Visit to a drone-racing school. They want a small racing quadcopter frame of the 170 mm class, delivered wired with motors and speed control. They fit the rest themselves, differently for each pilot. They expect to take 50 a year.

What they fit weighs 115 g in all:
- Propellers: 102 mm, in both hands, 5 mm bore, hubs 5 to 7 mm thick.
- Battery: three cells, 11.1 V, 850 mAh, 60 × 30 × 22 mm, XT30 connector, held by their 20 × 1 mm strap.
- Flight controller: M2 holes on a 25.5 mm square, on 8 mm spacers, 16 mm tall in all. It takes 11.1 V at 0.5 A by a two-way JST ZH plug, and throttle by 2.54 mm servo plugs.
- Camera: foot 19.5 × 7.5 mm with 1 mm corners. A standing plate 9 mm ahead of it, 1.8 mm thick, has 8 mm tongues top and bottom.
- Radio receiver with its aerial inside the frame, and a video aerial on an SMA bulkhead (6.5 mm hole).

Targets:
- 2.5 N of thrust per motor at full throttle, and four minutes of flight on a pack.
- Wired frame no heavier than 150 g.
- Pupils hit gates. With the body held, a 40 N knock up or down at any motor mount must leave nothing bent.
- Propellers must never touch each other or the frame.
- A light that the pilot behind can see, lit whenever the battery is connected.
- Dry weather up to 35 °C, with belly landings on grass and gravel.

Price: they will pay about €230. Motors and electronics take most of that, so the pieces we make ourselves may cost €35 in material and machine time.

We are a small routing shop with two people. There is no money for moulds or dies at this volume, and the soldering is done by hand.

---

The frame is an estimated 132 g without its wires, and the school's parts add 115 g, so at least 247 g flies and weighs 2.4 N. Four motors at 2.5 N pull 10 N, a little over four times that. Flight loads are small for any sheet I would consider. The gate sets the structure, and the propellers set the plan.

**Fitting a body between four discs**

A square pattern on a 170 mm diagonal puts the motors 120 mm apart. Each disc then comes within 60 − 51 = 9 mm of the centreline, so anything level with the blades must be narrower than the camera at the nose. I stretch the pattern sideways to 110 mm along the body and 130 mm across. The diagonal is 170.3 mm. Blade tips pass by 8 mm along the body and 28 mm across, and the discs stay 14 mm from the centreline.

The board needs 16 mm of height, so I set the two decks 18 mm apart. The motor's propeller seat is 14 mm above the lower deck, which puts the upper plate level with the blades. A 12 mm gap would tuck it below them, but the board would not fit. So the upper plate is 32 mm wide in the middle and tapers to 23 mm at the nose, with a similar taper at the tail. The closest point to a disc is 2.4 mm. Hole play, blade tolerance and flex may take about 1 mm of that.

The battery could ride on top, but then it must come off for every look at the board, and its weight in a crash would go through the posts. I strap it under the belly, against the strong plate. The pack then takes the landings, through a guard plate whose protection on gravel is still open.

**One plate, and what a gate does to it**

Bolted-on arms could be replaced singly, but they need overlaps and more screws. I cut body and arms as one H, 128.5 × 148.5 mm. A badly bent arm therefore scraps the plate.

Carbon sheet would be lighter, but it costs more and wears cutters, and the €35 decides against it. Glass-epoxy has about a third of aluminium's stiffness and carries little heat away from the motors. I take 6061-T6 sheet, 2.5 mm thick.

With the body held at its middle, 40 N at a motor loads two places:
- The arm is 11.6 mm wide at its narrowest, but the worst section lies nearer the body, 38 mm from the motor and about 14 mm wide. 40 × 38 / (14.2 × 2.5² / 6) gives about 103 MPa.
- The slotted body has 35 − 5 × 2 = 25 mm of metal left. Bending is 40 × 51 / (25 × 2.5² / 6) = 78 MPa. The twist of 40 × 65 = 2,600 N·mm, shared by the strips, gives about 71 MPa in shear. Combined, that is √(78² + 3 × 71²) ≈ 146 MPa.

If the body is held beyond the far end of the slots instead, the lever grows to 77.5 mm and the combined stress to about 171 MPa. The alloy yields at about 240 MPa. These sums leave out how the strips between the slots bend against each other as the body twists, which adds stress at the slot ends, so a sample plate has to be loaded. At 2 mm thickness that last case would reach about 260 MPa and bend the plate. The 2.5 mm also takes the countersunk motor screws flush and leaves 1.35 mm of straight hole above each countersink.

The sheet is anodised as a flat blank and routed afterwards, which saves handling finished plates through the coating. The cut edges stay bare and conductive, so the soldered joints have to be held off them. Inside corners of the outline are at least 1.1 mm in radius, for a 2 mm cutter.

The upper plate carries no flight load and sits over the receiver's aerial, so it must not be metal. Phenolic laminate, 1.5 mm thick, is cheap and routes in one set-up. Four posts of 3.2 mm 7075-T6 bar hold it. Hexagon spacers 5 mm across flats, in the same alloy, would weigh about three and a half times as much.

A 3 mm EPDM pad lies between pack and plate. The lower post screws and washers stand 2.3 mm below the plate, so the pad clears them by 0.7 mm. With the strap pressing the pack up at 40 N over some 900 mm² of rubber, it gives only about 0.05 mm.

**Thrust, current and heat**

For 2.5 N through a 102 mm disc, the ideal power is 2.5^1.5 / √(2 × 1.225 × 0.00817) = 28 W. If the propeller is half as good as ideal, it takes 56 W, which at 24,000 rpm is 22 mN·m. A bought 1306 outrunner of 3,100 rpm/V gives 3.1 mN·m per ampere: 15 mN·m at its rated 5 A and 25 mN·m at its 8 A peak. It needs no reducer. Thrust passes from the rotor through a clip on the 2 mm shaft to the motor's own bearings; the supplier must confirm their limit. Four M2 screws on a 12 mm circle hold each foot. They engage its full 2.5 mm and stop 0.6 mm short of the windings. The motors come in pairs with right- and left-hand M5 studs, so that drag tightens each nut.

Each motor has its own 12 A speed controller on its arm, in the propeller's wash. A four-in-one board would fill the middle of the deck, and one burnt channel would scrap it all.

**Wiring without a distribution board**

A distribution board would take the flight controller's place. Instead, four soldered splices in heat-shrink join the supply:
- 16 AWG leads carry the full 4 × 8 = 32 A from the XT30 plug.
- 18 AWG bus wires take 16 A to the front pair.
- 20 AWG branches take 8 A to each controller.

Foam tape 1 mm thick lifts each splice off the slot edges. It also leaves about 1.3 mm under the bus wires, where the 1 mm strap crosses the deck. A thin pair from the front splices feeds the flight controller's plug. The throttle leads are twisted pairs, left long enough to reach the board from any side.

The light is an upright FR4 circuit board across the tail, 50 mm long and 7 mm high, for LEDs facing back, which are not drawn. Its shoulders sit on two ledges of the plate, and its tenons are bonded into closed slots. They end 0.3 mm above the underside, so a landing does not push on them. There is no copper within 2 mm of the deck. It draws 49 mA on a full pack, straight from the rear splices.

**Building and mending it**

Motors go on first, screwed from below. Then come the controllers on their foam, with all their wires soldered and the sleeves shrunk. Posts, battery pad and light follow, then the supply wires get their extra heat-shrink and are joined in the splices, which are stuck down. The nuts go on the studs. The upper plate is delivered loose, with its four screws parked in the posts, because the school needs the deck open for its board. The guard plate comes loose too, to be strapped on with the pack. A motor change means four screws, three solder joints, fresh heat-shrink and a fresh foam pad.

**Against the brief**

- 170 mm class: met, 170.3 mm.
- 115 g carried: met; hover needs about 0.6 N per motor.
- 2.5 N per motor: 22 of 25 mN·m by estimate, which is above the rated 15 and so for bursts only; to be tested with the school's propellers.
- Four minutes: missed. 0.85 Ah × 11.1 V / 140 W is 4.0 minutes, but only by emptying the pack, which ruins lithium cells. There is no reserve; with the usual fifth left, 0.8 × 4.0 is 3.2 minutes, to be tested. Question to the school: will they fly at 113 W on average, or take a heavier pack? At 140 W that needs about 1,050 mAh, and more to carry its own added weight.
- 150 g: 132 g estimated with the guard plate, before wire and solder; to be weighed.
- 40 N knock: to be tested. Simple sums give 146 MPa with the body held at its middle and about 171 MPa held at the far end of the slots, against 240 MPa, but the bending of the strips as the body twists takes up part of that margin, perhaps all. It must be worked out before release; if it reaches yield, the slots must be shorter or the plate thicker.
- Propellers clear: 8 mm between tips and 2.4 mm to the upper plate as drawn. Blade flex at speed is to be tested.
- Flight controller: hole square and plugs met, 18 mm of height for 16. The minus battery lead arches to about 10 mm above the deck and must be pushed behind the board.
- Battery, camera and propeller interfaces: met. Slots of 21 × 2 mm take the 20 × 1 mm strap, a 20 × 8 mm seat the camera's foot and 10 × 2 mm slots its plate's tongues. The M5 studs leave 5 mm of thread above a 7 mm hub.
- Radio receiver: its aerial has laminate above but aluminium below, so its place must be settled by a range test.
- Video aerial: hole and room for the nut met, belly landings only with a short or angled aerial. An 8 mm bulkhead nut needs 4.6 mm from the hole's centre to turn, and beside the splices it would have only 3.1 to 3.8 mm. So the 6.5 mm hole is on the centreline, 9.5 mm ahead of the light bar, with nothing nearer. The upper plate covers it, so the aerial must point down, behind the pack. Pad, pack, guard plate and strap reach 3 + 22 + 1.5 + 1 = 27.5 mm below the lower plate, and a straight aerial that reaches further meets the ground first. Question to the school: can they fit a shorter one, or an angled one laid back under the tail?
- Light: the board faces the pilot and is live whenever the pack is connected, but its LEDs and resistors are not in the model yet and must be chosen. How far it can be seen in sunlight is to be tested.
- 35 °C: motor temperature to be tested. The motors rely on the wash and must not run loaded without it.
- Belly landings: a bare pack would meet the ground first, and a stone that pierces a cell can set it alight. So a guard plate of the upper plate's laminate, 60 × 32 mm, lies under the pack, inside the strap. Two notches for the strap keep it from sliding out. It weighs about 4 g, and the strap beneath it will wear, which could drop the pack; to be tested on gravel. If the strap frays, the guard plate must be thicker, with a groove to sink it in.
- €35: not costed. Aluminium sheet, coating before routing, phenolic laminate and the absence of tooling serve it, but material and machine time have yet to be added up.
- €230: not shown; it needs quotes for the motors and electronics at 50 frames a year.

One black branch wire crosses bare slot edges, which could chafe through its own insulation. A short there could start a fire, so 25 mm of heat-shrink covers it at the slots, and 20 mm covers each battery lead where it passes the plate's edge. These three sleeves are not drawn, and must be watched for chafing. There is no fuse, and the battery plug is the only switch. That plug must be bought with a rating of 30 A and 40 A peaks, which not every maker gives, so the 32 A of full throttle is for bursts only.

The model that follows has no remedy yet for the missed flight time. No frame goes to the school without the three sleeves, or before the school has answered the questions of flight time and video aerial.

design.py (build123d, millimetres) builds the pieces and their assembly, and ends with product, the parts list, where each made piece names the folder of its shop programs. Its other words: bodies: what moves as one, the first standing still; joins: how the copies of a body hold; joints: a tree, each at 0 in the pose drawn; flexible: thin and springy; cables: drawn only; order: each copy with the way it comes from, and how far; show: about six seconds of the product at work; beside: lies by the product; carries: the load of its use; yearly: how many are made in a year; spec: the ratings, loads, sizes and flows of such a product; drives: what moves each axis; tools: tool points with their payload.

FILE: design.py
"""Mini racing quadcopter of the 170 mm class: the wired airframe, as it lies on the bench before
flight controller, battery and propellers go on. The nose points to -x."""
import math

from build123d import *


# ---------------------------------------------------------------- layout
MOTOR_X, MOTOR_Y = 55, 65  # motor centres, from the middle of the frame
ARM_SPLAY = 20  # arms, from the y axis
ARMS = {  # corner, turning sense seen from above, angle at which the rotor stands
    "far left": ((-1, 1), 1, -60),
    "far right": ((1, 1), -1, -90),
    "near right": ((1, -1), 1, -20),
    "near left": ((-1, -1), -1, 0),
}
M2, M2_PITCH, M2_CORE, M2_CLEAR = 2, 0.4, 1.6, 2.2
M5, M5_PITCH, M5_CORE = 5, 0.8, 4.2
DRILL_POINT = 140
LEAD_IN = 0.3
EDGE_BREAK = 0.2

# ---------------------------------------------------------------- bought screws
CAP_HEAD_D, CAP_HEAD_H, CAP_KEY, POST_SCREW_L = 3.8, 2, 1.5, 6  # ISO 4762 M2
WASHER_D, WASHER_T = 5, 0.3  # ISO 7089 M2, under the lower post screws
SUNK_HEAD_D, SUNK_KEY, MOTOR_SCREW_L = 4.5, 1.3, 5  # ISO 10642 M2; these and the lower post screws go in with medium threadlocker

# ---------------------------------------------------------------- battery pad
GRIP_L, GRIP_W, GRIP_T = 60, 21, 3  # the pack is strapped under the belly, on rubber that stands 0.7 proud of the screw heads
GRIP_CORNER_R, GRIP_WINDOW_W = 2.5, 3  # its windows lie under the long slots

# ---------------------------------------------------------------- lower plate
PLATE_T = 2.5
BELLY = GRIP_T
DECK = BELLY + PLATE_T
BODY_HALF_W = 17.5
NOSE_X, NOSE_HALF_W, NOSE_R = -57, 11.5, 2.5
TAIL_X = 49.5
PAD_D = 18.5
PAD_INNER, PAD_OUTER = 175, -38  # angles at which an arm's edges leave its pad
ARM_ROOT_X, ARM_ROOT_R = 23.5, 3
FRONT_ROOT, REAR_ROOT_Y = (47.5, 14), 24  # where the arms' outer edges end
CUTTER_R = 1.1  # smallest inside corner
SLOT_W, SLOT_PITCH = 2, 6
SLOT_FROM, SLOT_TO = 3, 23.5  # long slots, each way from the middle
STRAP_SLOT_L, SHORT_SLOT_FROM = 21, 15  # outer rows; the middle ones take a 20 mm battery strap
STACK_PITCH = 25.5  # flight controller, the standard 25.5 mm square with M2
LUG_X, LUG_W, LUG_OUT, LUG_R = 18, 6, 3.5, 1
LUG_EYE_Y, LUG_EYE_L = 18, 4
CAMERA_SEAT_X, CAMERA_SEAT, CAMERA_SEAT_DEPTH = -42, (8, 20), 1
CAMERA_SLOT_X, CAMERA_SLOT_L = -51, 10
CAMERA_LEAD_X = -35.5
NOSE_HOLE, TAIL_HOLE = (-53, 9.5), (47, 17.5)
AERIAL_HOLE, AERIAL_HOLE_D = (40, 0), 6.5  # SMA bulkhead size, clear of the splices so that its nut can turn
MORTISE_Y, MORTISE_L, MORTISE_W = 10, 7, 2.4  # closed slots for the light bar's tenons, with room for the thickest laminate and its epoxy
LEDGE_W, LEDGE_OUT = 11, 3.5  # the two ledges that it stands on
SHAFT_RELIEF_D = 5
FOOT_PCD = 12  # the standard foot of 13 mm motors, 4 x M2

# ---------------------------------------------------------------- posts and top plate
POST_X, POST_Y, POST_D, POST_H = 29.5, 13.5, 3.2, 18
POST_THREAD_L, POST_DRILL_L = 6.8, 8
TOP_T = 1.5
TOP_HALF_W, TOP_TAPER_X = 16, 30
TOP_KNEE, TOP_NOSE_HALF_W = (-46, 12), 11.5
TOP_SHOULDER, TOP_TAIL_HALF_W = (45, 12.5), 5
TOP_CORNER_R, TOP_BLEND_R = 2.5, 30
TOP_WINDOW_X, TOP_WINDOW, TOP_STUB_L = 13, 5.5, 5
TOP_REAR_SLOTS, TOP_END_SLOT, TOP_FRONT_SLOTS = (28.5, 38.5), (42, 47.5), (-32, -27)
TOP_SLANT_SLOTS = [((37, 11.3), -12), ((-40, 10.5), 13)]  # middle and angle
TOP_SLANT_L = 9
TOP_VENTS, TOP_VENT_PITCH = 2, 3.5  # cross slots behind the camera slot
TOP_LIES_AT, TOP_LIES_TURNED = (-0.5, 79.5), -3
GUARD_L, GUARD_W, GUARD_NOTCH_L = 60, 32, 23  # guard plate under the pack, of the same laminate; the battery strap lies in its notches
GUARD_LIES_AT = (45, -110)

# ---------------------------------------------------------------- bought motor 1306 and its nut, heights from its foot
BELL_D = 18
FOOT_D, FOOT_T = 17, 2.5
FOOT_GAP_W, FOOT_GAP_R = 4.4, 4.2  # four gaps for air and leads, and where they start
STATOR_D, STATOR_H, STATOR_Z, STATOR_BORE = 13, 6, 4.3, 6.4
TEETH, TOOTH_W, TOOTH_TIP_T, TOOTH_GAP, YOKE_D = 9, 1.2, 0.6, 0.9, 8
COIL_W, COIL_OVER, CROSSOVER_T = 2.7, 1, 0.4
STATOR_STOP_D, TUBE_TOP = 7.4, 10.8  # the tube holds the motor's two ball bearings
SHAFT_D, SHAFT_FROM, RUNNING_PLAY = 2, -1.8, 0.1
CLIP_D, CLIP_T = 4, 0.6  # clip and shim on the shaft's end
MAGNETS, MAGNET_ARC, MAGNET_T, AIR_GAP = 12, 22, 1.4, 0.25  # north and south inward by turns
RING_BORE = STATOR_D + 2 * (AIR_GAP + MAGNET_T)
RING_FROM, RING_TO = 3.9, 12.6
CAP_RIM_T, CAP_BEVEL = 0.3, 0.3
CAP_UNDER, HUB_D = 11.7, 3
SEAT_Z, SEAT_D, SEAT_H = 14, 7.5, 0.4
STUD_TOP, STUD_PLAIN, STUD_RELIEF_W, STUD_RELIEF_D = 26, 3, 1.6, 3.9  # M5 propeller stud for hubs of 5 mm bore, 5 to 7 thick
VENTS, VENT_R, VENT_W, VENT_ARC = 3, 5.5, 3.2, 48
NUT_Z, NUT_H, NUT_AF, NUT_HEX_H = 19.5, 12, 8, 3
NUT_DOME_D, NUT_DOME_FROM, NUT_TIP_R = 7.8, 5, 2.5
NUT_THREAD_L, NUT_DRILL_L = 7.8, 9.1

# ---------------------------------------------------------------- bought speed controller, x from the motor toward the body
ESC_AT, ESC_L, ESC_W, ESC_T, BOARD_CORNER_R = 31.5, 24, 12, 1, 0.8
ESC_PARTS_BELOW = 1.3
FET_X, FET = -6.4, (3.3, 3.3, 1)  # three power transistors on each face
CHIP_X, CHIP = 3, (4, 4, 1)  # the processor, underneath
CAPACITOR_AT, CAPACITOR = (5, 2.5), (3.2, 1.6, 1.3)
ESC_PAD_X, ESC_POWER_Y, ESC_SIGNAL_Y, ESC_PHASE_Y = 10.2, 4, 0.9, 3.8  # solder pads
TAPE_L, TAPE_W, TAPE_T = 20, 9, 1
SLEEVE_T, SLEEVE_CORNER_R, SLEEVE_W = 0.25, 0.9, ESC_W - 0.06  # it shrinks tight on the board's edges
ESC_Z = TAPE_T + SLEEVE_T + ESC_PARTS_BELOW
SLEEVE_ROWS = [  # inside of the shrunk sleeve: x, width, floor and roof above the board's underside; it creases behind the transistors and steps up over the wires
    (-13.5, 10, -0.4, 2.4),
    *[(x, SLEEVE_W, -ESC_PARTS_BELOW, roof) for x, roof in ((-12, 2.5), (-4, 2.6), (-2.5, 2.1), (-1, 2.6), (6.5, 2.6), (8, 3.2), (13, 3.3))]]
NECK_ROWS = [(-22, 4.4, -2.1, -0.1), (-18, 5, -1.1, 0.9), (-14, 7.6, 0.2, 2.3)]  # likewise the small sleeve, which leads the phase wires down under the bell

# ---------------------------------------------------------------- light bar, x along it and y upward from the deck
BAR_L, BAR_H, BAR_T = 50, 7, 2
TENON_W, TENON_H, TENON_RELIEF_R = 5, 2.2, 0.5  # they end inside the plate, so a landing never loads the bar
BAR_COPPER_FROM = 2  # bare laminate below this, wherever the bar comes near the frame
BAR_PAD_X, BAR_PAD_Y = 12, 3.2  # plated holes for its two wires

# ---------------------------------------------------------------- harness
LEAD_D, BUS_D, BRANCH_D, PHASE_D, SIGNAL_D, LIGHT_D = 2.6, 2.4, 2, 1.2, 1.1, 0.9  # 16, 18, 20, 24, 28 and 30 AWG
INSULATION = {"red": "#d8452c plastic", "black": "black plastic", "white": "white plastic"}
TWIST_PITCH = 8.5
SPLICE_LAP, SPLICE_GRIP, SPLICE_TAPER = 5, 3, 2.5  # soldered length; the sleeve reaches so far over the insulation at each end
SPLICE_L = SPLICE_LAP + 2 * SPLICE_GRIP
FORK, STEM, SPLICE_CORNER_R = (4.9, 4.8), (3.1, 2.5), 1.2  # inside of its mouths, wide and high: three wires at the fork, one and a thin one at the stem
SPLICE_PAD_W, SPLICE_PAD_HEAD, SPLICE_PAD_R = 4, 7, 0.6  # foam tape holds each splice to the deck, and off the bare edges of its slots
SPLICES = {  # middle of the fork's mouth, and the heading from there to the stem
    "front plus": ((-22, 5.8), 0), "rear plus": ((26.5, 7.5), 30), "front minus": ((-21, -8.8), 0), "rear minus": ((19.5, -8), -8)}
XT30_L, XT30_W, XT30_T, XT30_KEY, XT30_WALL = 10, 10.2, 5.2, 1.5, 0.6  # XT30 plug, whose shroud covers both pins and takes the pack's socket one way only
XT30_PITCH, XT30_PIN_D, XT30_DEEP, XT30_CUP_D, XT30_CUP_L = 5, 2, 6, 3.4, 3
BATTERY_PLUG_AT = ((25, 31), 64)  # where the leads enter, and the heading; in use it hangs over the side, beside the pack and below the propellers
ZH_L, ZH_W, ZH_T, ZH_PITCH, ZH_WAY, ZH_KEY = 5, 4.5, 3.4, 1.5, 0.7, 0.6  # two-way JST ZH plug, which feeds the flight controller
SUPPLY_PLUG_AT = (-2.5, 2.4)
PLUG_L, PLUG_W, PLUG_T, PLUG_PITCH, PLUG_WAY = 14, 7.8, 2.6, 2.54, 1.6  # three-way servo plug
PLUGS = {"far left": ((-10, 138), 62), "far right": ((-2.5, 129), 64),  # where the pair enters, and the heading
         "near right": ((-1.5, -124), -125), "near left": ((-22, -128), -105)}

UP = (Align.CENTER, Align.CENTER, Align.MIN)


# ================================================================ frame
def arm_place(corner, z=0):
    """On a motor's axis, with x along its arm toward the body."""
    sx, sy = corner
    heading = math.atan2(-sy * math.cos(math.radians(ARM_SPLAY)), -sx * math.sin(math.radians(ARM_SPLAY)))
    return Location((sx * MOTOR_X, sy * MOTOR_Y, z), (0, 0, math.degrees(heading)))


def both_sides(x, y):
    return [(x, y), (x, -y)]


def four_corners(x, y):
    return [(-x, y), (x, y), (x, -y), (-x, -y)]


def corners_at(sketch, points):
    return [sketch.vertices().sort_by_distance((x, y, 0))[0] for x, y in points]


def foot_holes():
    return PolarLocations(FOOT_PCD / 2, 4, 45).local_locations


def motor_screw_places():
    return [arm_place(corner) * hole for corner, _, _ in ARMS.values() for hole in foot_holes()]


def lower_holes():
    return [*four_corners(POST_X, POST_Y), *four_corners(STACK_PITCH / 2, STACK_PITCH / 2),
            *both_sides(*NOSE_HOLE), *both_sides(*TAIL_HOLE), (CAMERA_LEAD_X, 0)]


def along_x(x0, x1, y):
    """A slot as its middle, overall length and angle."""
    return ((x0 + x1) / 2, y), abs(x1 - x0), 0


def long_slots():
    return [along_x(s * SLOT_FROM, s * SLOT_TO, row * SLOT_PITCH) for s in (-1, 1) for row in (-1, 0, 1)]


def mortises():
    return [(middle, MORTISE_L, 90) for middle in both_sides(TAIL_X + BAR_T / 2, MORTISE_Y)]


def lower_slots():
    slots = long_slots()
    for y in (-2 * SLOT_PITCH, 2 * SLOT_PITCH):
        slots += [along_x(-SLOT_TO, -SHORT_SLOT_FROM, y), ((0, y), STRAP_SLOT_L, 0), along_x(SHORT_SLOT_FROM, SLOT_TO, y)]
    slots += [(eye, LUG_EYE_L, 0) for eye in four_corners(LUG_X, LUG_EYE_Y)]
    return slots + [((CAMERA_SLOT_X, 0), CAMERA_SLOT_L, 90)]


def lower_outline():
    with BuildSketch() as outline:
        with BuildLine():
            for sx, root in ((-1, FRONT_ROOT), (1, (TAIL_X, REAR_ROOT_Y))):
                rim = [Vector(MOTOR_X, MOTOR_Y) + Vector(PAD_D / 2, 0).rotate(Axis.Z, a) for a in (PAD_INNER, 90, PAD_OUTER)]
                pad = ThreePointArc(*[(sx * p.X, p.Y) for p in rim])
                TangentArc(pad @ 0, (sx * ARM_ROOT_X, BODY_HALF_W), tangent=-(pad % 0))
                TangentArc(pad @ 1, (sx * root[0], root[1]), tangent=pad % 1)
            Line((-ARM_ROOT_X, BODY_HALF_W), (ARM_ROOT_X, BODY_HALF_W))
            Polyline((-FRONT_ROOT[0], FRONT_ROOT[1]), (NOSE_X, NOSE_HALF_W), (NOSE_X, 0), (TAIL_X, 0), (TAIL_X, REAR_ROOT_Y))
        make_face()
        mirror(about=Plane.XZ)
        fillet(corners_at(outline, both_sides(NOSE_X, NOSE_HALF_W)), NOSE_R)
        fillet(corners_at(outline, four_corners(ARM_ROOT_X, BODY_HALF_W) + both_sides(-FRONT_ROOT[0], FRONT_ROOT[1])), ARM_ROOT_R)
        with Locations((-LUG_X, 0), (LUG_X, 0)):
            RectangleRounded(LUG_W, 2 * (BODY_HALF_W + LUG_OUT), LUG_R)
        fillet(corners_at(outline, four_corners(LUG_X - LUG_W / 2, BODY_HALF_W) + four_corners(LUG_X + LUG_W / 2, BODY_HALF_W)), CUTTER_R)
        with Locations(*both_sides(TAIL_X, MORTISE_Y)):
            RectangleRounded(2 * LEDGE_OUT, LEDGE_W, LUG_R)
        fillet(corners_at(outline, both_sides(TAIL_X, MORTISE_Y - LEDGE_W / 2) + both_sides(TAIL_X, MORTISE_Y + LEDGE_W / 2)), CUTTER_R)
    return outline.sketch


def make_lower_plate():
    outline = lower_outline()
    with BuildPart() as plate:
        with BuildSketch():
            add(outline)
            for slots, width in ((lower_slots(), SLOT_W), (mortises(), MORTISE_W)):
                for middle, length, angle in slots:
                    with Locations(middle):
                        SlotOverall(length, width, rotation=angle, mode=Mode.SUBTRACT)
        extrude(amount=PLATE_T)
        with BuildSketch(Plane.XY.offset(PLATE_T)):
            with Locations((CAMERA_SEAT_X, 0)):
                RectangleRounded(*CAMERA_SEAT, CUTTER_R)
        extrude(amount=-CAMERA_SEAT_DEPTH, mode=Mode.SUBTRACT)
        with Locations(*lower_holes()):
            Hole(M2_CLEAR / 2)
        with Locations(AERIAL_HOLE):
            Hole(AERIAL_HOLE_D / 2)
        with Locations(*four_corners(MOTOR_X, MOTOR_Y)):
            Hole(SHAFT_RELIEF_D / 2)
        with Locations(*[place * Rot(X=180) for place in motor_screw_places()]):
            CounterSinkHole(M2_CLEAR / 2, SUNK_HEAD_D / 2, counter_sink_angle=90)
    return plate.part


def make_battery_pad():
    with BuildPart() as pad:
        with BuildSketch():
            RectangleRounded(GRIP_L, GRIP_W, GRIP_CORNER_R)
            for middle, length, _ in long_slots():
                with Locations(middle):
                    SlotOverall(length, GRIP_WINDOW_W, mode=Mode.SUBTRACT)
        extrude(amount=GRIP_T)
    return pad.part


def top_holes():
    return four_corners(POST_X, POST_Y) + both_sides(*NOSE_HOLE)


def top_slots():
    slots = [along_x(-SLOT_TO, -SLOT_FROM, row * SLOT_PITCH) for row in range(-2, 3)]
    slots += [along_x(SLOT_FROM, SLOT_TO, row * SLOT_PITCH) for row in (-2, -1, 1, 2)]
    slots += [along_x(SLOT_FROM, SLOT_FROM + TOP_STUB_L, 0), along_x(SLOT_TO - TOP_STUB_L, SLOT_TO, 0)]
    slots += [along_x(*TOP_REAR_SLOTS, row * SLOT_PITCH) for row in (-1, 0, 1)] + [along_x(*TOP_END_SLOT, 0)]
    slots += [((x, s * y), TOP_SLANT_L, s * angle) for (x, y), angle in TOP_SLANT_SLOTS for s in (-1, 1)]
    slots += [along_x(*TOP_FRONT_SLOTS, s * SLOT_PITCH) for s in (-1, 1)]
    return slots + [((CAMERA_SLOT_X + n * TOP_VENT_PITCH, 0), CAMERA_SLOT_L, 90) for n in range(TOP_VENTS + 1)]


def top_outline():
    side = [(TAIL_X, TOP_TAIL_HALF_W), TOP_SHOULDER, (TOP_TAPER_X, TOP_HALF_W), (-TOP_TAPER_X, TOP_HALF_W), TOP_KNEE, (NOSE_X, TOP_NOSE_HALF_W)]
    with BuildSketch() as outline:
        Polygon(*side, *[(x, -y) for x, y in reversed(side)], align=None)
        fillet(corners_at(outline, four_corners(TOP_TAPER_X, TOP_HALF_W) + both_sides(*TOP_KNEE)), TOP_BLEND_R)
        fillet(corners_at(outline, both_sides(*side[0]) + both_sides(*side[1]) + both_sides(*side[-1])), TOP_CORNER_R)
    return outline.sketch


def make_top_plate():
    outline = top_outline()
    with BuildPart() as plate:
        with BuildSketch():
            add(outline)
            for middle, length, angle in top_slots():
                with Locations(middle):
                    SlotOverall(length, SLOT_W, rotation=angle, mode=Mode.SUBTRACT)
            with Locations((TOP_WINDOW_X, 0)):
                RectangleRounded(TOP_WINDOW, TOP_WINDOW, CUTTER_R, mode=Mode.SUBTRACT)
        extrude(amount=TOP_T)
        with Locations(*top_holes()):
            Hole(M2_CLEAR / 2)
    return plate.part


def make_guard_plate():
    with BuildPart() as guard:
        with BuildSketch():
            RectangleRounded(GUARD_L, GUARD_W, TOP_CORNER_R)
            with Locations(*both_sides(0, GUARD_W / 2)):
                SlotOverall(GUARD_NOTCH_L, 2 * CUTTER_R, mode=Mode.SUBTRACT)
        extrude(amount=TOP_T)
    return guard.part


def point_of(d):
    """Height of the cone that a drill leaves."""
    return d / 2 / math.tan(math.radians(DRILL_POINT / 2))


def tapped_hole(d, core, thread_l, drill_l, lead_in):
    """Half section of a blind tapped hole, from its mouth at z = 0 to the drill's point."""
    return [(d / 2 + lead_in, 0), (d / 2, lead_in), (d / 2, thread_l), (core / 2, thread_l), (core / 2, drill_l), (0, drill_l + point_of(core))]


def make_post():
    hole = tapped_hole(M2, M2_CORE, POST_THREAD_L, POST_DRILL_L, EDGE_BREAK / 2)
    lower = [*reversed(hole), (POST_D / 2, 0)]
    with BuildPart() as post:
        with BuildSketch(Plane.XZ):
            Polygon(*lower, *[(r, POST_H - z) for r, z in reversed(lower)], align=None)
        revolve(axis=Axis.Z)
    return post.part


# ================================================================ motor, bought complete and balanced
def make_motor_base():
    tube_r, bore_r = STATOR_BORE / 2, (SHAFT_D + RUNNING_PLAY) / 2
    with BuildPart() as base:
        with BuildSketch(Plane.XZ):
            Polygon((bore_r, 0), (FOOT_D / 2, 0), (FOOT_D / 2, FOOT_T - LEAD_IN), (FOOT_D / 2 - LEAD_IN, FOOT_T),
                    (STATOR_STOP_D / 2, FOOT_T), (STATOR_STOP_D / 2, STATOR_Z), (tube_r, STATOR_Z),
                    (tube_r, TUBE_TOP - EDGE_BREAK), (tube_r - EDGE_BREAK, TUBE_TOP), (bore_r, TUBE_TOP), align=None)
        revolve(axis=Axis.Z)
        with BuildSketch():
            with PolarLocations(FOOT_GAP_R + FOOT_D / 2, 4):
                SlotOverall(FOOT_D, FOOT_GAP_W)
        extrude(amount=FOOT_T, mode=Mode.SUBTRACT)
        with Locations(*foot_holes()):
            Hole(M2 / 2)
    return base.part


def make_stator_core():
    with BuildPart() as core:
        with BuildSketch(Plane.XY.offset(STATOR_Z)):
            Circle(STATOR_D / 2)
            Circle(STATOR_D / 2 - TOOTH_TIP_T, mode=Mode.SUBTRACT)
            with PolarLocations(STATOR_D / 2, TEETH, 180 / TEETH):
                Rectangle(4 * TOOTH_TIP_T, TOOTH_GAP, mode=Mode.SUBTRACT)
            with PolarLocations(0, TEETH):
                Rectangle((STATOR_D - TOOTH_TIP_T) / 2, TOOTH_W, align=(Align.MIN, Align.CENTER))
            Circle(YOKE_D / 2)
            Circle(STATOR_BORE / 2, mode=Mode.SUBTRACT)
        extrude(amount=STATOR_H)
    return core.part


COIL_FROM, COIL_TO = YOKE_D / 2, STATOR_D / 2 - TOOTH_TIP_T - EDGE_BREAK
CROSSOVER_Z = STATOR_Z - COIL_OVER


def make_windings():
    """Nine coils, three to a phase, and the ring of crossover wires under them that the leads are soldered to."""
    with BuildPart() as coil:
        with BuildSketch(Plane.YZ.offset(COIL_FROM)):
            with Locations((0, STATOR_Z + STATOR_H / 2)):
                SlotOverall(STATOR_H + 2 * COIL_OVER, COIL_W, rotation=90)
                Rectangle(TOOTH_W, STATOR_H, mode=Mode.SUBTRACT)
        extrude(amount=COIL_TO - COIL_FROM)
    with BuildPart() as windings:
        with PolarLocations(0, TEETH):
            add(coil.part)
        with BuildSketch(Plane.XY.offset(CROSSOVER_Z)):
            Circle(COIL_TO - EDGE_BREAK)
            Circle(COIL_FROM + CROSSOVER_T, mode=Mode.SUBTRACT)
        extrude(amount=CROSSOVER_T / 2, both=True)
    return windings.part


def make_rotor_cap():
    """Cap, propeller stud and shaft; the same shape has a right-hand or a left-hand thread."""
    relief_z, tip = SEAT_Z + STUD_PLAIN, (M5 - STUD_RELIEF_D) / 2
    hub_z, clip_z = TUBE_TOP + RUNNING_PLAY / 2, -RUNNING_PLAY / 2
    with BuildPart() as cap:
        with BuildSketch(Plane.XZ):
            Polygon((0, SHAFT_FROM), (SHAFT_D / 2, SHAFT_FROM), (SHAFT_D / 2, clip_z - CLIP_T), (CLIP_D / 2, clip_z - CLIP_T), (CLIP_D / 2, clip_z),
                    (SHAFT_D / 2, clip_z), (SHAFT_D / 2, hub_z), (HUB_D / 2, hub_z), (HUB_D / 2, CAP_UNDER), (RING_BORE / 2, CAP_UNDER), (RING_BORE / 2, RING_TO),
                    (BELL_D / 2, RING_TO), (BELL_D / 2, RING_TO + CAP_RIM_T), (BELL_D / 2 - 2 * CAP_BEVEL, RING_TO + CAP_RIM_T + CAP_BEVEL),
                    (SEAT_D / 2, SEAT_Z - SEAT_H), (SEAT_D / 2, SEAT_Z),
                    (M5 / 2, SEAT_Z), (M5 / 2, relief_z), (STUD_RELIEF_D / 2, relief_z), (STUD_RELIEF_D / 2, relief_z + STUD_RELIEF_W),
                    (M5 / 2, relief_z + STUD_RELIEF_W), (M5 / 2, STUD_TOP - tip), (M5 / 2 - tip, STUD_TOP), (0, STUD_TOP), align=None)
        revolve(axis=Axis.Z)
        with BuildSketch(Plane.XY.offset(CAP_UNDER)):
            with PolarLocations(0, VENTS):
                SlotArc(Edge.make_circle(VENT_R, start_angle=-VENT_ARC / 2, end_angle=VENT_ARC / 2), VENT_W)
        extrude(amount=SEAT_Z - CAP_UNDER, mode=Mode.SUBTRACT)
    return cap.part


def make_magnet_ring():
    """The steel ring with its twelve magnets."""
    with BuildPart() as magnet:
        with BuildSketch(Plane.XZ):
            with Locations((STATOR_D / 2 + AIR_GAP, STATOR_Z)):
                Rectangle(MAGNET_T, STATOR_H, align=Align.MIN)
        revolve(axis=Axis.Z, revolution_arc=MAGNET_ARC)
    with BuildPart() as ring:
        with BuildSketch(Plane.XZ):
            Polygon((RING_BORE / 2, RING_FROM), (BELL_D / 2 - EDGE_BREAK, RING_FROM), (BELL_D / 2, RING_FROM + EDGE_BREAK),
                    (BELL_D / 2, RING_TO), (RING_BORE / 2, RING_TO), align=None)
        revolve(axis=Axis.Z)
        with PolarLocations(0, MAGNETS):
            add(magnet.part)
    return ring.part


def dome_arcs():
    """The nut's bullet nose: a flank arc that leaves the cylinder smoothly and runs into the tip's radius."""
    r, rise = NUT_DOME_D / 2, NUT_H - NUT_TIP_R - NUT_DOME_FROM
    flank_r = (r * r + rise * rise - NUT_TIP_R**2) / (2 * (r - NUT_TIP_R))
    share = flank_r / (flank_r - NUT_TIP_R)
    return flank_r, (r - flank_r + (flank_r - r) * share, NUT_DOME_FROM + rise * share)


def make_dome_nut():
    """The same shape has a right-hand or a left-hand thread."""
    flank_r, blend = dome_arcs()
    corner_r = NUT_AF / math.sqrt(3)
    slope = corner_r - NUT_DOME_D / 2
    with BuildPart() as nut:
        with BuildSketch(Plane.XZ):
            with BuildLine():
                Polyline((0, NUT_H), *reversed(tapped_hole(M5, M5_CORE, NUT_THREAD_L, NUT_DRILL_L, LEAD_IN)), (NUT_DOME_D / 2, 0),
                         (corner_r, slope / 2), (corner_r, NUT_HEX_H), (NUT_DOME_D / 2, NUT_HEX_H + slope / 2), (NUT_DOME_D / 2, NUT_DOME_FROM))
                RadiusArc((NUT_DOME_D / 2, NUT_DOME_FROM), blend, -flank_r)
                RadiusArc(blend, (0, NUT_H), -NUT_TIP_R)
            make_face()
        revolve(axis=Axis.Z)
        with BuildSketch():
            RegularPolygon(NUT_AF / 2, 6, major_radius=False)
        extrude(amount=NUT_H, mode=Mode.INTERSECT)
    return nut.part


# ================================================================ electrics
def make_speed_controller():
    bridges = [(FET_X, n * ESC_PHASE_Y) for n in (-1, 0, 1)]
    with BuildPart() as board:
        with BuildSketch():
            RectangleRounded(ESC_L, ESC_W, BOARD_CORNER_R)
        extrude(amount=ESC_T)
        with Locations(Plane.XY.offset(ESC_T), Plane.XY.offset(-FET[2])), Locations(*bridges):
            Box(*FET, align=UP)
        with Locations((CHIP_X, 0, -CHIP[2])):
            Box(*CHIP, align=UP)
        with Locations(Plane.XY.offset(ESC_T)), Locations(*both_sides(*CAPACITOR_AT)):
            Box(*CAPACITOR, align=UP)
    return board.part


def shrunk_sleeve(rows):
    with BuildPart() as sleeve:
        for wall, mode in ((SLEEVE_T, Mode.ADD), (0, Mode.SUBTRACT)):
            for x, width, floor, roof in rows:
                with BuildSketch(Plane.YZ.offset(x)):
                    with Locations((0, (floor + roof) / 2)):
                        RectangleRounded(width + 2 * wall, roof - floor + 2 * wall, SLEEVE_CORNER_R + wall)
            loft(ruled=True, mode=mode)
    return sleeve.part


def make_controller_sleeve():
    return shrunk_sleeve(SLEEVE_ROWS)


def make_phase_sleeve():
    return shrunk_sleeve(NECK_ROWS)


def make_foam_pad():
    with BuildPart() as pad:
        with BuildSketch():
            RectangleRounded(TAPE_L, TAPE_W, BOARD_CORNER_R)
        extrude(amount=TAPE_T)
    return pad.part


def make_splice_pad():
    with BuildPart() as pad:
        with BuildSketch() as outline:
            Rectangle(SPLICE_L, SPLICE_PAD_W, align=(Align.MIN, Align.CENTER))
            Rectangle(SPLICE_PAD_HEAD, SPLICE_PAD_HEAD)  # under the fork, wide enough to bridge a slot
            fillet(outline.vertices(), SPLICE_PAD_R)
        extrude(amount=TAPE_T)
    return pad.part


def make_light_bar():
    with BuildPart() as board:
        with BuildSketch() as outline:
            RectangleRounded(BAR_L, BAR_H, BOARD_CORNER_R, align=(Align.CENTER, Align.MIN))
            with Locations((-MORTISE_Y, 0), (MORTISE_Y, 0)):
                Rectangle(TENON_W, 2 * TENON_H)
                with Locations(*[(s * (TENON_W / 2 + TENON_RELIEF_R), 0) for s in (-1, 1)]):
                    Circle(TENON_RELIEF_R, mode=Mode.SUBTRACT)  # reliefs let its shoulders seat on the ledges
            chamfer(outline.vertices().group_by(Axis.Y)[0], LEAD_IN)
        extrude(amount=BAR_T)
    return board.part


def make_splice():
    """A soldered lap in glue-lined heat-shrink, along x from its fork to its stem; the wires enter by the two mouths."""
    rows = ((0, FORK), (SPLICE_GRIP, FORK), (SPLICE_GRIP + SPLICE_TAPER, STEM), (SPLICE_L, STEM))
    with BuildPart() as splice:
        for x, (width, height) in rows:
            with BuildSketch(Plane.YZ.offset(x)):
                RectangleRounded(width + 2 * SLEEVE_T, height + 2 * SLEEVE_T, SPLICE_CORNER_R + SLEEVE_T, align=(Align.CENTER, Align.MIN))
        loft(ruled=True)
        for x, mouth in ((0, FORK), (SPLICE_L - SPLICE_GRIP, STEM)):
            with BuildSketch(Plane.YZ.offset(x)):
                with Locations((0, SLEEVE_T)):
                    RectangleRounded(*mouth, SPLICE_CORNER_R, align=(Align.CENTER, Align.MIN))
            extrude(amount=SPLICE_GRIP, mode=Mode.SUBTRACT)
    return splice.part


def make_battery_plug():
    """Along x from its sleeved solder cups; minus is the upper pin, on the chamfered side."""
    mouth, poles = XT30_CUP_L + XT30_L, [(0, s * XT30_PITCH / 2) for s in (-1, 1)]
    with BuildPart() as plug:
        with BuildSketch(Plane.YZ):
            with Locations(*poles):
                Circle(XT30_CUP_D / 2)
        extrude(amount=XT30_CUP_L)
        for wall, depth, mode in ((0, XT30_L, Mode.ADD), (XT30_WALL, XT30_DEEP, Mode.SUBTRACT)):
            with BuildSketch(Plane.YZ.offset(mouth)) as shroud:
                Rectangle(XT30_T - 2 * wall, XT30_W - 2 * wall)
                chamfer(shroud.vertices().group_by(Axis.Y)[-1], XT30_KEY - wall / 2)
            extrude(amount=-depth, mode=mode)
        with BuildSketch(Plane.YZ.offset(mouth - XT30_DEEP)):
            with Locations(*poles):
                Circle(XT30_PIN_D / 2)
        extrude(amount=XT30_DEEP - 2 * XT30_WALL)
    return plug.part


def make_supply_plug():
    with BuildPart() as plug:
        Box(ZH_L, ZH_W, ZH_T, align=(Align.MIN, Align.CENTER, Align.CENTER))
        chamfer(plug.edges().filter_by(Axis.X).group_by(Axis.Z)[-1], ZH_KEY)  # keys it in its socket
        with Locations(*[(ZH_L, s * ZH_PITCH / 2, 0) for s in (-1, 1)]):
            Box(ZH_L, ZH_WAY, ZH_WAY, mode=Mode.SUBTRACT)
    return plug.part


def make_signal_plug():
    with BuildPart() as plug:
        Box(PLUG_L, PLUG_W, PLUG_T, align=(Align.MIN, Align.CENTER, Align.CENTER))
        chamfer(plug.edges().filter_by(Axis.X).group_by(Axis.Z)[-1], 2 * LEAD_IN)  # keys it in its socket
        with Locations(*[(PLUG_L, way * PLUG_PITCH, 0) for way in (-1, 0, 1)]):
            Box(PLUG_L, PLUG_WAY / 2, PLUG_WAY / 2, mode=Mode.SUBTRACT)
        with Locations(*[(PLUG_L / 2 - PLUG_PITCH, way * PLUG_PITCH, PLUG_T / 2) for way in (-1, 0, 1)]):
            Box(PLUG_PITCH, PLUG_WAY, 2 * LEAD_IN, mode=Mode.SUBTRACT)  # latch windows
    return plug.part


# ================================================================ screws
def make_post_screw():
    with BuildPart() as screw:
        Cylinder(CAP_HEAD_D / 2, CAP_HEAD_H, align=UP)
        chamfer(screw.edges().sort_by(Axis.Z)[-1], EDGE_BREAK)
        Cylinder(M2 / 2, POST_SCREW_L, align=(Align.CENTER, Align.CENTER, Align.MAX))
        chamfer(screw.edges().sort_by(Axis.Z)[0], EDGE_BREAK)
        with BuildSketch(Plane.XY.offset(CAP_HEAD_H)):
            RegularPolygon(CAP_KEY / 2, 6, major_radius=False)
        extrude(amount=-CAP_HEAD_H / 2, mode=Mode.SUBTRACT)
    return screw.part


def make_washer():
    with BuildPart() as washer:
        Cylinder(WASHER_D / 2, WASHER_T, align=UP)
        Hole(M2_CLEAR / 2)
    return washer.part


def make_motor_screw():
    head_h = (SUNK_HEAD_D - M2) / 2
    with BuildPart() as screw:
        with BuildSketch(Plane.XZ):
            Polygon((0, 0), (0, -MOTOR_SCREW_L), (M2 / 2 - EDGE_BREAK, -MOTOR_SCREW_L), (M2 / 2, EDGE_BREAK - MOTOR_SCREW_L),
                    (M2 / 2, -head_h), (SUNK_HEAD_D / 2, 0), align=None)
        revolve(axis=Axis.Z)
        with BuildSketch():
            RegularPolygon(SUNK_KEY / 2, 6, major_radius=False)
        extrude(amount=-0.7 * head_h, mode=Mode.SUBTRACT)
    return screw.part

# ================================================================ places
STATORS = [arm_place(corner, DECK) for corner, _, _ in ARMS.values()]
ROTORS = [Location((sx * MOTOR_X, sy * MOTOR_Y, DECK), (0, 0, angle)) for (sx, sy), _, angle in ARMS.values()]
CONTROLLERS = [place * Pos(ESC_AT, 0, ESC_Z) for place in STATORS]
BAR_PLACE = Location(Plane((TAIL_X, 0, DECK), x_dir=(0, 1, 0), z_dir=(1, 0, 0)))
SPLICE_PLACES = {name: Location((x, y, DECK + TAPE_T), (0, 0, angle)) for name, ((x, y), angle) in SPLICES.items()}
PLUG_PLACES = [Location((*PLUGS[name][0], PLUG_T / 2), (0, 0, PLUGS[name][1])) for name in ARMS]
BATTERY_PLUG_PLACE = Location((*BATTERY_PLUG_AT[0], XT30_W / 2), (0, 0, BATTERY_PLUG_AT[1]))
SUPPLY_PLUG_PLACE = Pos(*SUPPLY_PLUG_AT, DECK + ZH_T / 2)

if __name__ == "__main__":
    post, post_screw, washer, motor_screw = make_post(), make_post_screw(), make_washer(), make_motor_screw()
    base, core, windings = make_motor_base(), make_stator_core(), make_windings()
    cap, magnet_ring, nut = make_rotor_cap(), make_magnet_ring(), make_dome_nut()
    board, sleeve, phase_sleeve, foam_pad = make_speed_controller(), make_controller_sleeve(), make_phase_sleeve(), make_foam_pad()
    splice, splice_pad, signal_plug = make_splice(), make_splice_pad(), make_signal_plug()
    assembly = Compound(children=[
        Pos(0, 0, BELLY) * make_lower_plate(),  # Lower plate-1
        Pos(0, 0, BELLY - GRIP_T) * make_battery_pad(),  # Battery pad-1
        Location((*TOP_LIES_AT, 0), (0, 0, TOP_LIES_TURNED)) * make_top_plate(),  # Top plate-1
        Location((*GUARD_LIES_AT, 0), (0, 0, 90)) * make_guard_plate(),  # Guard plate-1
        *[Pos(x, y, DECK) * post for x, y in four_corners(POST_X, POST_Y)],  # Post
        *[Pos(x, y, BELLY - WASHER_T) * washer for x, y in four_corners(POST_X, POST_Y)],  # Washer
        *[Location((x, y, BELLY - WASHER_T), (180, 0, 0)) * post_screw for x, y in four_corners(POST_X, POST_Y)],  # Post screw
        *[Pos(x, y, DECK + POST_H) * post_screw for x, y in four_corners(POST_X, POST_Y)],  # Post screw
        *[place * base for place in STATORS],  # Motor base
        *[place * core for place in STATORS],  # Stator core
        *[place * windings for place in STATORS],  # Stator windings
        *[Pos(0, 0, BELLY) * place * Rot(X=180) * motor_screw for place in motor_screw_places()],  # Motor screw
        *[place * cap for place in ROTORS[0::2]],  # Rotor cap RH
        *[place * cap for place in ROTORS[1::2]],  # Rotor cap LH
        *[place * magnet_ring for place in ROTORS],  # Magnet ring
        *[place * Pos(0, 0, NUT_Z) * nut for place in ROTORS[0::2]],  # Dome nut RH
        *[place * Pos(0, 0, NUT_Z) * nut for place in ROTORS[1::2]],  # Dome nut LH
        *[place * Pos(ESC_AT, 0, 0) * foam_pad for place in STATORS],  # Foam pad
        *[place * board for place in CONTROLLERS],  # Speed controller
        *[place * sleeve for place in CONTROLLERS],  # Controller sleeve
        *[place * phase_sleeve for place in CONTROLLERS],  # Phase sleeve
        BAR_PLACE * make_light_bar(),  # Light bar-1
        *[place * Pos(0, 0, -TAPE_T) * splice_pad for place in SPLICE_PLACES.values()],  # Splice pad
        *[SPLICE_PLACES[name] * splice for name in ("front plus", "rear plus")],  # Plus splice
        *[SPLICE_PLACES[name] * splice for name in ("front minus", "rear minus")],  # Minus splice
        BATTERY_PLUG_PLACE * make_battery_plug(),  # Battery plug-1
        SUPPLY_PLUG_PLACE * make_supply_plug(),  # Supply plug-1
        *[place * signal_plug for place in PLUG_PLACES],  # Signal plug
    ])


# ================================================================ wiring
def on(place, x, y, z):
    return (place * Pos(x, y, z)).position


def heading(place, x, y, z):
    return (on(place, x, y, z) - place.position).normalized()


def over_deck(points):
    return [(x, y, DECK + h) for x, y, h in points]


def cable(d, colour, stations):
    return {"d": d, "finish": INSULATION[colour], "through": [["frame", [round(v, 2) for v in p], [round(v, 3) for v in way]] for p, way in stations]}


def smooth(d, points, start, end):
    """Stations of a silicone wire that runs through the points, and leaves and arrives along start and end."""
    path = Edge.make_spline([Vector(p) for p in points], [Vector(start).normalized(), Vector(end).normalized()], scale=False)
    steps = max(round(path.length / (2 * d)), 2)
    return [(path @ (k / steps), path % (k / steps)) for k in range(steps + 1)]


def wire(d, colour, start, points, end):
    """A wire over the deck. Each end is its terminal and the point up to which it lies straight."""
    leaves, arrives = (start[1] - start[0]).normalized(), (end[0] - end[1]).normalized()
    return cable(d, colour, [(start[0], leaves), *smooth(d, [start[1], *over_deck(points), end[1]], leaves, arrives), (end[0], arrives)])


def fork(splice, way):
    """In a splice's wide mouth two wires lie side by side, far and near, and a third on top of them."""
    y, z = {"far": (BUS_D / 2, BUS_D / 2), "near": (-BUS_D / 2, BUS_D / 2), "top": (0, FORK[1] - LEAD_D / 2 - EDGE_BREAK / 2)}[way]
    return [on(SPLICE_PLACES[splice], x, y, SLEEVE_T + z) for x in (SPLICE_GRIP, 0)]


def stem(splice, y=0):
    return [on(SPLICE_PLACES[splice], x, y, SLEEVE_T + STEM[1] / 2) for x in (SPLICE_L - SPLICE_GRIP, SPLICE_L)]


def socket(place, y, z):
    """A way at the back of a plug."""
    return [on(place, x, y, z) for x in (0, -1)]


def branch(k, colour, points, end):
    """Supply wire from controller k's solder pad to a splice."""
    y = ESC_POWER_Y if colour == "red" else -ESC_POWER_Y
    return wire(BRANCH_D, colour, [on(CONTROLLERS[k], x, y, ESC_T + BRANCH_D / 2) for x in (ESC_PAD_X, SLEEVE_ROWS[-1][0])], points, end)


def light_wire(splice, side, points):
    """From a rear splice, above the deck, to the light bar's hole on the same side"""
    return wire(LIGHT_D, "black", stem(splice, -side * BRANCH_D / 2), points, [on(BAR_PLACE, side * BAR_PAD_X, BAR_PAD_Y, z) for z in (0, -1)])


def twisted_pair(controller, over, beside, plug, side_by_side):
    """White throttle and black ground wire, over the deck and then on the bench: side by side for the first stretch and twisted from there to the plug."""
    ends = [on(controller, ESC_PAD_X, 0, ESC_T + SIGNAL_D / 2), on(controller, ESC_L / 2 + 2, 0, ESC_T + SIGNAL_D / 2 + 0.3), on(plug, -9, 0, 0), plug.position]
    path = Edge.make_spline([*ends[:2], *map(Vector, over_deck(over) + beside), *ends[2:]], [heading(controller, 1, 0, 0), heading(plug, 1, 0, 0)], scale=False)
    length, fan_in, fan_out = path.length, 4, 7
    twisted = length - side_by_side - fan_out
    turns = int(twisted / TWIST_PITCH)

    def strand(s, side):
        way = path % (s / length)
        across = Vector(0, 0, 1).cross(way).normalized()
        angle = 2 * math.pi * turns * min(max((s - side_by_side) / twisted, 0), 1)
        spread = sum((full - SIGNAL_D / 2) * math.sin(math.pi / 2 * max(share, 0)) ** 2
                     for full, share in ((ESC_SIGNAL_Y, 1 - s / fan_in), (PLUG_PITCH, 1 - (length - s) / fan_out)))
        return path @ (s / length) + (across * math.cos(angle) + way.cross(across) * math.sin(angle)) * side * (SIGNAL_D / 2 + spread)

    marks = [side_by_side * k / 6 for k in range(6)] + [side_by_side + twisted * k / (4 * turns) for k in range(4 * turns + 1)] + [length]
    return [cable(SIGNAL_D, colour, [(strand(s, side), (strand(min(s + 0.3, length), side) - strand(max(s - 0.3, 0), side)).normalized()) for s in marks])
            for colour, side in (("white", 1), ("black", -1))]


def phases(k):
    """Three wires from the controller's pads, through the sleeve's neck and a gap in the motor's foot, to the windings."""
    stator, controller = STATORS[k], CONTROLLERS[k]
    return [cable(PHASE_D, "black", smooth(PHASE_D, [
        on(controller, -ESC_PAD_X, n * ESC_PHASE_Y, ESC_T + PHASE_D / 2),
        *[on(controller, x, n * (width / 2 - SLEEVE_CORNER_R), (floor + roof) / 2) for x, width, floor, roof in reversed(NECK_ROWS)],
        on(stator, COIL_TO - CROSSOVER_T, n * PHASE_D, CROSSOVER_Z - CROSSOVER_T / 2)], heading(controller, -1, -0.1 * n, 0), heading(stator, -1, 0, 1))) for n in (-1, 0, 1)]


# Supply: 11.1 V from a three-cell pack on the XT30 plug, 13 A over a flight and 32 A in bursts of full throttle;
#   as on any such racer there is no fuse, and pulling that plug is the only switch.
#   16 AWG leads -> rear splices -> 18 AWG bus (16 A) -> front splices; from the splices a 20 AWG pair (8 A) to each speed controller.
#   The bus runs 1.3 above the deck, so that the battery strap passes under it.
#   Heat-shrink, not drawn, covers 25 of controller 2's black branch over the slots and 20 of each battery lead at the plate's edge.
#   Flight controller: 11.1 V, 0.5 A, by a 28 AWG pair from the front splices to the supply plug; its own regulator gives receiver and camera their 5 V.
#   Light bar: 11.1 V, 39 mA (49 mA on a full pack of 12.6 V), by a 30 AWG pair from the rear splices.
# Motors 1 to 4 (5 A, 8 A peak): speed controllers 1 to 4 (12 A), three 24 AWG phase wires each; swapping two of them sets the turning sense.
#   Rotor position comes from the idle phase, so there is no encoder, and no brake.
# Throttle: one twisted 28 AWG pair from each speed controller to its plug; the BLHeli_S firmware that it is sold with stops the motor when the pulses stop.
cables = [
    *[phase for k in range(4) for phase in phases(k)],
    branch(0, "red", [(-33.6, 14.5, 3), (-29, 8.8, 2.6)], fork("front plus", "far")),
    branch(1, "red", [], stem("rear plus", LIGHT_D / 2)),
    branch(2, "red", [(34, -16.5, 4.5), (28, -7, 5.5), (24, 2, 3)], fork("rear plus", "near")),
    branch(3, "red", [(-40, -15, 2.5), (-31, -7.5, 1.5), (-28, 1, 2)], fork("front plus", "near")),
    branch(0, "black", [(-38.5, 11.5, 3.4), (-32.5, 2.5, 4), (-27.5, -5.7, 4.7)], fork("front minus", "top")),
    branch(1, "black", [(32.5, 19, 2), (21.5, 13, 1.5), (15, 5, 1), (14.5, -3, 2)], fork("rear minus", "far")),
    branch(2, "black", [(39, -14, 2.8)], stem("rear minus", -LIGHT_D / 2)),
    branch(3, "black", [(-34.5, -15.5, 3.5), (-29.5, -10.5, 2.5)], fork("front minus", "near")),
    wire(BUS_D, "red", stem("front plus"), [(5, 6, 2.6), (17, 6.2, 3.4)], fork("rear plus", "far")),
    wire(BUS_D, "black", stem("front minus"), [(5, -9, 2.5)], fork("rear minus", "near")),
    wire(LEAD_D, "red", fork("rear plus", "top"), [(19.5, 7.5, 6), (16, 13, 6), (18, 20.5, 3)], socket(BATTERY_PLUG_PLACE, 0, -XT30_PITCH / 2)),
    wire(LEAD_D, "black", fork("rear minus", "top"), [(13, -3.5, 6), (13.5, 6.5, 9), (19.5, 18.5, 7)], socket(BATTERY_PLUG_PLACE, 0, XT30_PITCH / 2)),
    wire(SIGNAL_D, "red", fork("front plus", "top"), [(-25.2, 4.3, 7), (-22.5, 1.7, 10.5), (-16.5, 1.7, 7), (-10, 2.8, 3)], socket(SUPPLY_PLUG_PLACE, ZH_PITCH / 2, 0)),
    wire(SIGNAL_D, "black", fork("front minus", "far"), [(-25, -4.5, 2), (-22.5, 0.5, 1), (-14, 1, 1)], socket(SUPPLY_PLUG_PLACE, -ZH_PITCH / 2, 0)),
    light_wire("rear plus", 1, []),
    light_wire("rear minus", -1, [(40, -10.6, 2.8)]),
    *twisted_pair(CONTROLLERS[0], [(-35.5, 17, 5.6), (-30, 17.3, 3.7)], [(-25, 23, 6), (-23.5, 35, 2), (-27.5, 55, 2), (-28.5, 67, 2.7), (-27.5, 80, 2.7),
                                                                         (-28, 95, 2.7), (-27, 108, 1.3), (-21.5, 121, 1.2)], PLUG_PLACES[0], 16),
    *twisted_pair(CONTROLLERS[1], [(35.5, 16.5, 5.6), (30, 17.3, 4.8), (25.5, 22, 2)], [(22.5, 28, 5.5), (20.5, 37, 2), (18, 49, 1.5), (14.5, 63, 2.7), (8, 77, 2.7),
                                                                                           (-1.5, 89, 2.7), (-7, 97, 2.7), (-8.5, 109, 1.3)], PLUG_PLACES[1], 16),
    *twisted_pair(CONTROLLERS[2], [(36, -14.5, 6.6), (32, -10.2, 7.6), (26.5, -11.3, 6.4), (23.5, -18, 2.8)],
                  [(22, -33, 2), (24.3, -47, 1.2), (25, -56, 1.2), (22.5, -73, 1.2), (17, -89, 1.2), (9.5, -102, 1.2)], PLUG_PLACES[2], 22),
    *twisted_pair(CONTROLLERS[3], [(-37, -14.5, 5.4), (-32.5, -9.5, 5.8), (-27, -11, 5.4), (-23.5, -18, 2.4)],
                  [(-21, -32, 2), (-16.3, -47, 1.2), (-12.7, -63, 1.2), (-13.3, -79, 1.2), (-14.5, -93, 1.2), (-16.5, -105, 1.2)], PLUG_PLACES[3], 22),
]


# ================================================================ product
def copies(piece, k, each=1):
    """Names of arm k's copies of a piece."""
    return [f"{piece}-{k * each + n + 1}" for n in range(each)]


def one(piece, k):
    return copies(piece, k)[0]


def handed(piece, k):
    return f"{piece} {('RH', 'LH')[k % 2]}-{k // 2 + 1}"


def put(names, way, travel):
    return {"put": names, "from": list(way), "travel": travel}


def arm_joins(k):
    return [
        [one("Controller sleeve", k), one("Speed controller", k), "press"],  # shrunk on by heat, over the board and the ends of its wires
        [one("Foam pad", k), "Lower plate-1", "glue"],  # the pad is sticky on both faces
        [one("Controller sleeve", k), one("Foam pad", k), "glue"],
    ]


def arm_steps(k):
    above, below = (0, 0, 1), (0, 0, -1)
    controller = f"controller {k + 1}"
    return [
        put([*[one(piece, k) for piece in ("Motor base", "Stator core", "Stator windings", "Magnet ring")], handed("Rotor cap", k)], above, 15),
        put(copies("Motor screw", k, 4), below, 10),
        put([one("Phase sleeve", k)], heading(STATORS[k], 1, 0, 0.3), 15),  # slid over the phase wires before they are soldered
        put([one("Foam pad", k)], above, 10),
        {"group": controller, "steps": [
            {"put": [one("Speed controller", k)]},
            put([one("Controller sleeve", k)], heading(STATORS[k], -1, 0, 0), 30)]},  # shrunk only once the wires are soldered
        put([f"@{controller}"], above, 15),
    ]


def spin(*turns):
    return {name: 360 * n * ARMS[name][1] for name, n in zip(ARMS, turns)}


MOTOR = "brushless outrunner motor 1306, 3100 KV, 11.1 V 5 A (8 A peak), M5 stud, sold in pairs of both hands"
SPLICE = "solder splice terminal in glue-lined heat-shrink, 40 A"
SPLICE_COPIES = ["Plus splice-1", "Plus splice-2", "Minus splice-1", "Minus splice-2"]
FOOT_THREADS = [{"male": False, "d": M2, "pitch": M2_PITCH, "from": list(hole.position), "to": list(on(hole, 0, 0, FOOT_T))} for hole in foot_holes()]
STUD_THREAD = [{"male": True, "d": M5, "pitch": M5_PITCH, "from": [0, 0, STUD_TOP], "to": [0, 0, SEAT_Z + STUD_PLAIN + STUD_RELIEF_W]}]
NUT_THREAD = [{"male": False, "d": M5, "pitch": M5_PITCH, "from": [0, 0, 0], "to": [0, 0, NUT_THREAD_L]}]

product = {
    "name": "Mini racing quadcopter 170, wired airframe",
    "yearly": 50,
    "pieces": {
        "Lower plate": {"folder": "lower_plate", "material": "aluminium 6061-T6", "finish": "#474b68 anodised", "inside": "aluminium"},
        "Top plate": {"folder": "top_plate", "material": "phenolic laminate", "finish": "#70749a plastic"},
        "Guard plate": {"folder": "guard_plate", "material": "phenolic laminate", "finish": "#70749a plastic"},
        "Post": {"folder": "post", "material": "aluminium 7075-T6", "finish": "aluminium"},
        "Light bar": {"folder": "light_bar", "material": "FR4", "finish": "white plastic"},
        "Battery pad": {"folder": "battery_pad", "material": "rubber EPDM", "finish": "black rubber"},
        "Foam pad": {"folder": "foam_pad", "material": "foam", "finish": "black foam"},
        "Splice pad": {"folder": "splice_pad", "material": "foam", "finish": "black foam"},
        "Motor base": {"bought": MOTOR, "material": "aluminium", "finish": "black anodised", "grams": 1.7, "threads": FOOT_THREADS},
        "Stator core": {"bought": MOTOR, "material": "silicon steel", "finish": "steel", "grams": 2.6},
        "Stator windings": {"bought": MOTOR, "material": "copper", "finish": "#d9a13c copper", "grams": 1.4},
        "Magnet ring": {"bought": MOTOR, "material": "steel and neodymium", "finish": "blackened steel", "grams": 5},
        "Rotor cap RH": {"bought": MOTOR, "material": "aluminium and steel", "finish": "black anodised", "grams": 1.7, "threads": STUD_THREAD},
        "Rotor cap LH": {"bought": MOTOR, "material": "aluminium and steel", "finish": "black anodised", "grams": 1.7, "threads": STUD_THREAD},
        "Dome nut RH": {"bought": "propeller dome nut M5, right hand", "material": "aluminium", "finish": "aluminium", "grams": 0.9, "threads": NUT_THREAD},
        "Dome nut LH": {"bought": "propeller dome nut M5, left hand", "material": "aluminium", "finish": "black anodised", "grams": 0.9, "threads": NUT_THREAD},
        "Speed controller": {"bought": "brushless speed controller (ESC) 12 A, 2 to 4 cells, with BLHeli_S firmware, no BEC, 24 x 12",
                             "material": "FR4", "finish": "green plastic", "grams": 2},
        "Motor screw": {"bought": "ISO10642 M2x5"},
        "Washer": {"bought": "ISO7089 M2", "finish": "stainless steel"},
        "Post screw": {"bought": "ISO4762 M2x6", "finish": "stainless steel"},
        "Controller sleeve": {"bought": "heat-shrink sleeve 12.7 mm, 2:1", "material": "polyolefin", "finish": "#383844 plastic", "grams": 0.3, "flexible": True},
        "Phase sleeve": {"bought": "heat-shrink sleeve 6.4 mm, 2:1", "material": "polyolefin", "finish": "#1c1c20 plastic", "flexible": True},
        "Plus splice": {"bought": SPLICE, "material": "copper in polyolefin", "finish": "#d8402a plastic", "grams": 0.4},
        "Minus splice": {"bought": SPLICE, "material": "copper in polyolefin", "finish": "black plastic", "grams": 0.4},
        "Battery plug": {"bought": "XT30 battery connector plug, 2 poles, keyed, 30 A (40 A peak)", "material": "PA6", "finish": "black plastic", "grams": 1},
        "Supply plug": {"bought": "JST ZH connector plug, 2 ways, 1.5 mm, keyed, 1 A", "material": "PA6", "finish": "#6a2220 plastic", "grams": 0.1},
        "Signal plug": {"bought": "servo plug, 3 ways, 2.54 mm, middle way empty", "material": "PA6", "finish": "black plastic", "grams": 0.4},
    },
    "bodies": {  # with no propellers on, the nuts stand loose on their studs and turn with the rotors by friction
        "frame": ["Lower plate-1"],
        **{f"{name} rotor": [handed("Rotor cap", k), handed("Dome nut", k), one("Magnet ring", k)] for k, name in enumerate(ARMS)},
    },
    "joins": [
        *[join for k in range(4) for join in arm_joins(k)],
        ["Light bar-1", "Lower plate-1", "glue"],  # epoxy in the mortises
        ["Battery pad-1", "Lower plate-1", "glue"],  # the sheet is self-adhesive
        *[[one("Splice pad", k), other, "glue"] for k, name in enumerate(SPLICE_COPIES) for other in ("Lower plate-1", name)],
    ],
    "joints": [{"name": name, "type": "hinge", "on": "frame", "moves": f"{name} rotor", "at": list(place.position), "axis": [0, 0, 1]} for name, place in zip(ARMS, ROTORS)],
    # 3100 rpm/V is 3.1 mN m an ampere: 5 A rated and 8 A peak in a propeller's wash, at 24,000 rpm.
    # Propellers of 102 mm pass each other by 8 and the fitted top plate by 2.4.
    "drives": [{"joint": name, "by": [one("Stator core", k), one("Magnet ring", k)], "rated": 0.015, "peak": 0.025, "speed": 144000} for k, name in enumerate(ARMS)],
    "tools": [{"on": "Lower plate-1", "at": [0, 0, DECK], "payload_kg": 0.115}],  # battery, flight controller, receiver, camera and propellers
    "cables": cables,
    "beside": ["Top plate-1", "Guard plate-1"],  # the top plate goes on the posts once the flight controller is in, and its four screws wait in them; the guard plate is strapped on under the pack
    "order": [
        {"put": ["Lower plate-1"]},
        *[step for k in range(4) for step in arm_steps(k)],
        put([f"Post-{n}" for n in (1, 2, 3, 4)], (0, 0, 1), 10),
        *[step for k in range(4) for step in (
            {"group": f"screw and washer {k + 1}", "steps": [{"put": [one("Post screw", k)]}, put([one("Washer", k)], (0, 0, 1), 8)]},
            put([f"@screw and washer {k + 1}"], (0, 0, -1), 10))],
        put(["Battery pad-1"], (0, 0, -1), 10),
        put(["Light bar-1"], (0, 0, 1), 10),
        put(copies("Splice pad", 0, 4), (0, 0, 1), 25),
        put([*SPLICE_COPIES, "Battery plug-1", "Supply plug-1"], (0, 0, 1), 25),
        put([one("Signal plug", k) for k in range(4)], (0, 0, 1), 10),
        put([handed("Dome nut", k) for k in range(4)], (0, 0, 1), 12),
        put([f"Post screw-{n}" for n in (5, 6, 7, 8)], (0, 0, 1), 10),
        put(["Top plate-1"], (0, 1, 0), 15),
        put(["Guard plate-1"], (0, -1, 0), 15),
    ],
    "show": [
        *[{"move": spin(*[int(n <= k) for n in range(4)]), "seconds": 0.6} for k in range(4)],
        {"move": spin(5, 5, 5, 5), "seconds": 1.6, "steady": True},
        {"move": spin(9, 9, 7, 7), "seconds": 1.2, "steady": True},
        {"move": spin(13, 11, 11, 9), "seconds": 1.2, "steady": True},
    ],
    "carries": [{"on": ["Lower plate-1"], "newtons": 1.2}],
    "spec": {
        "grams": 132,
        "volts": 11.1, "watts": 140, "run_hours": 0.07,  # an 850 mAh pack, flown empty in four minutes
        "mates": [["Rotor cap RH-1", "M5"], ["Rotor cap LH-1", "M5"], ["Lower plate-1", f"holes {STACK_PITCH}"]],  # the LH cap's M5 is left-handed
        "loads": [{"on": handed("Rotor cap", k), "newtons": 2.5, "way": [0, 0, 1]} for k in range(4)],  # full thrust
    },
}
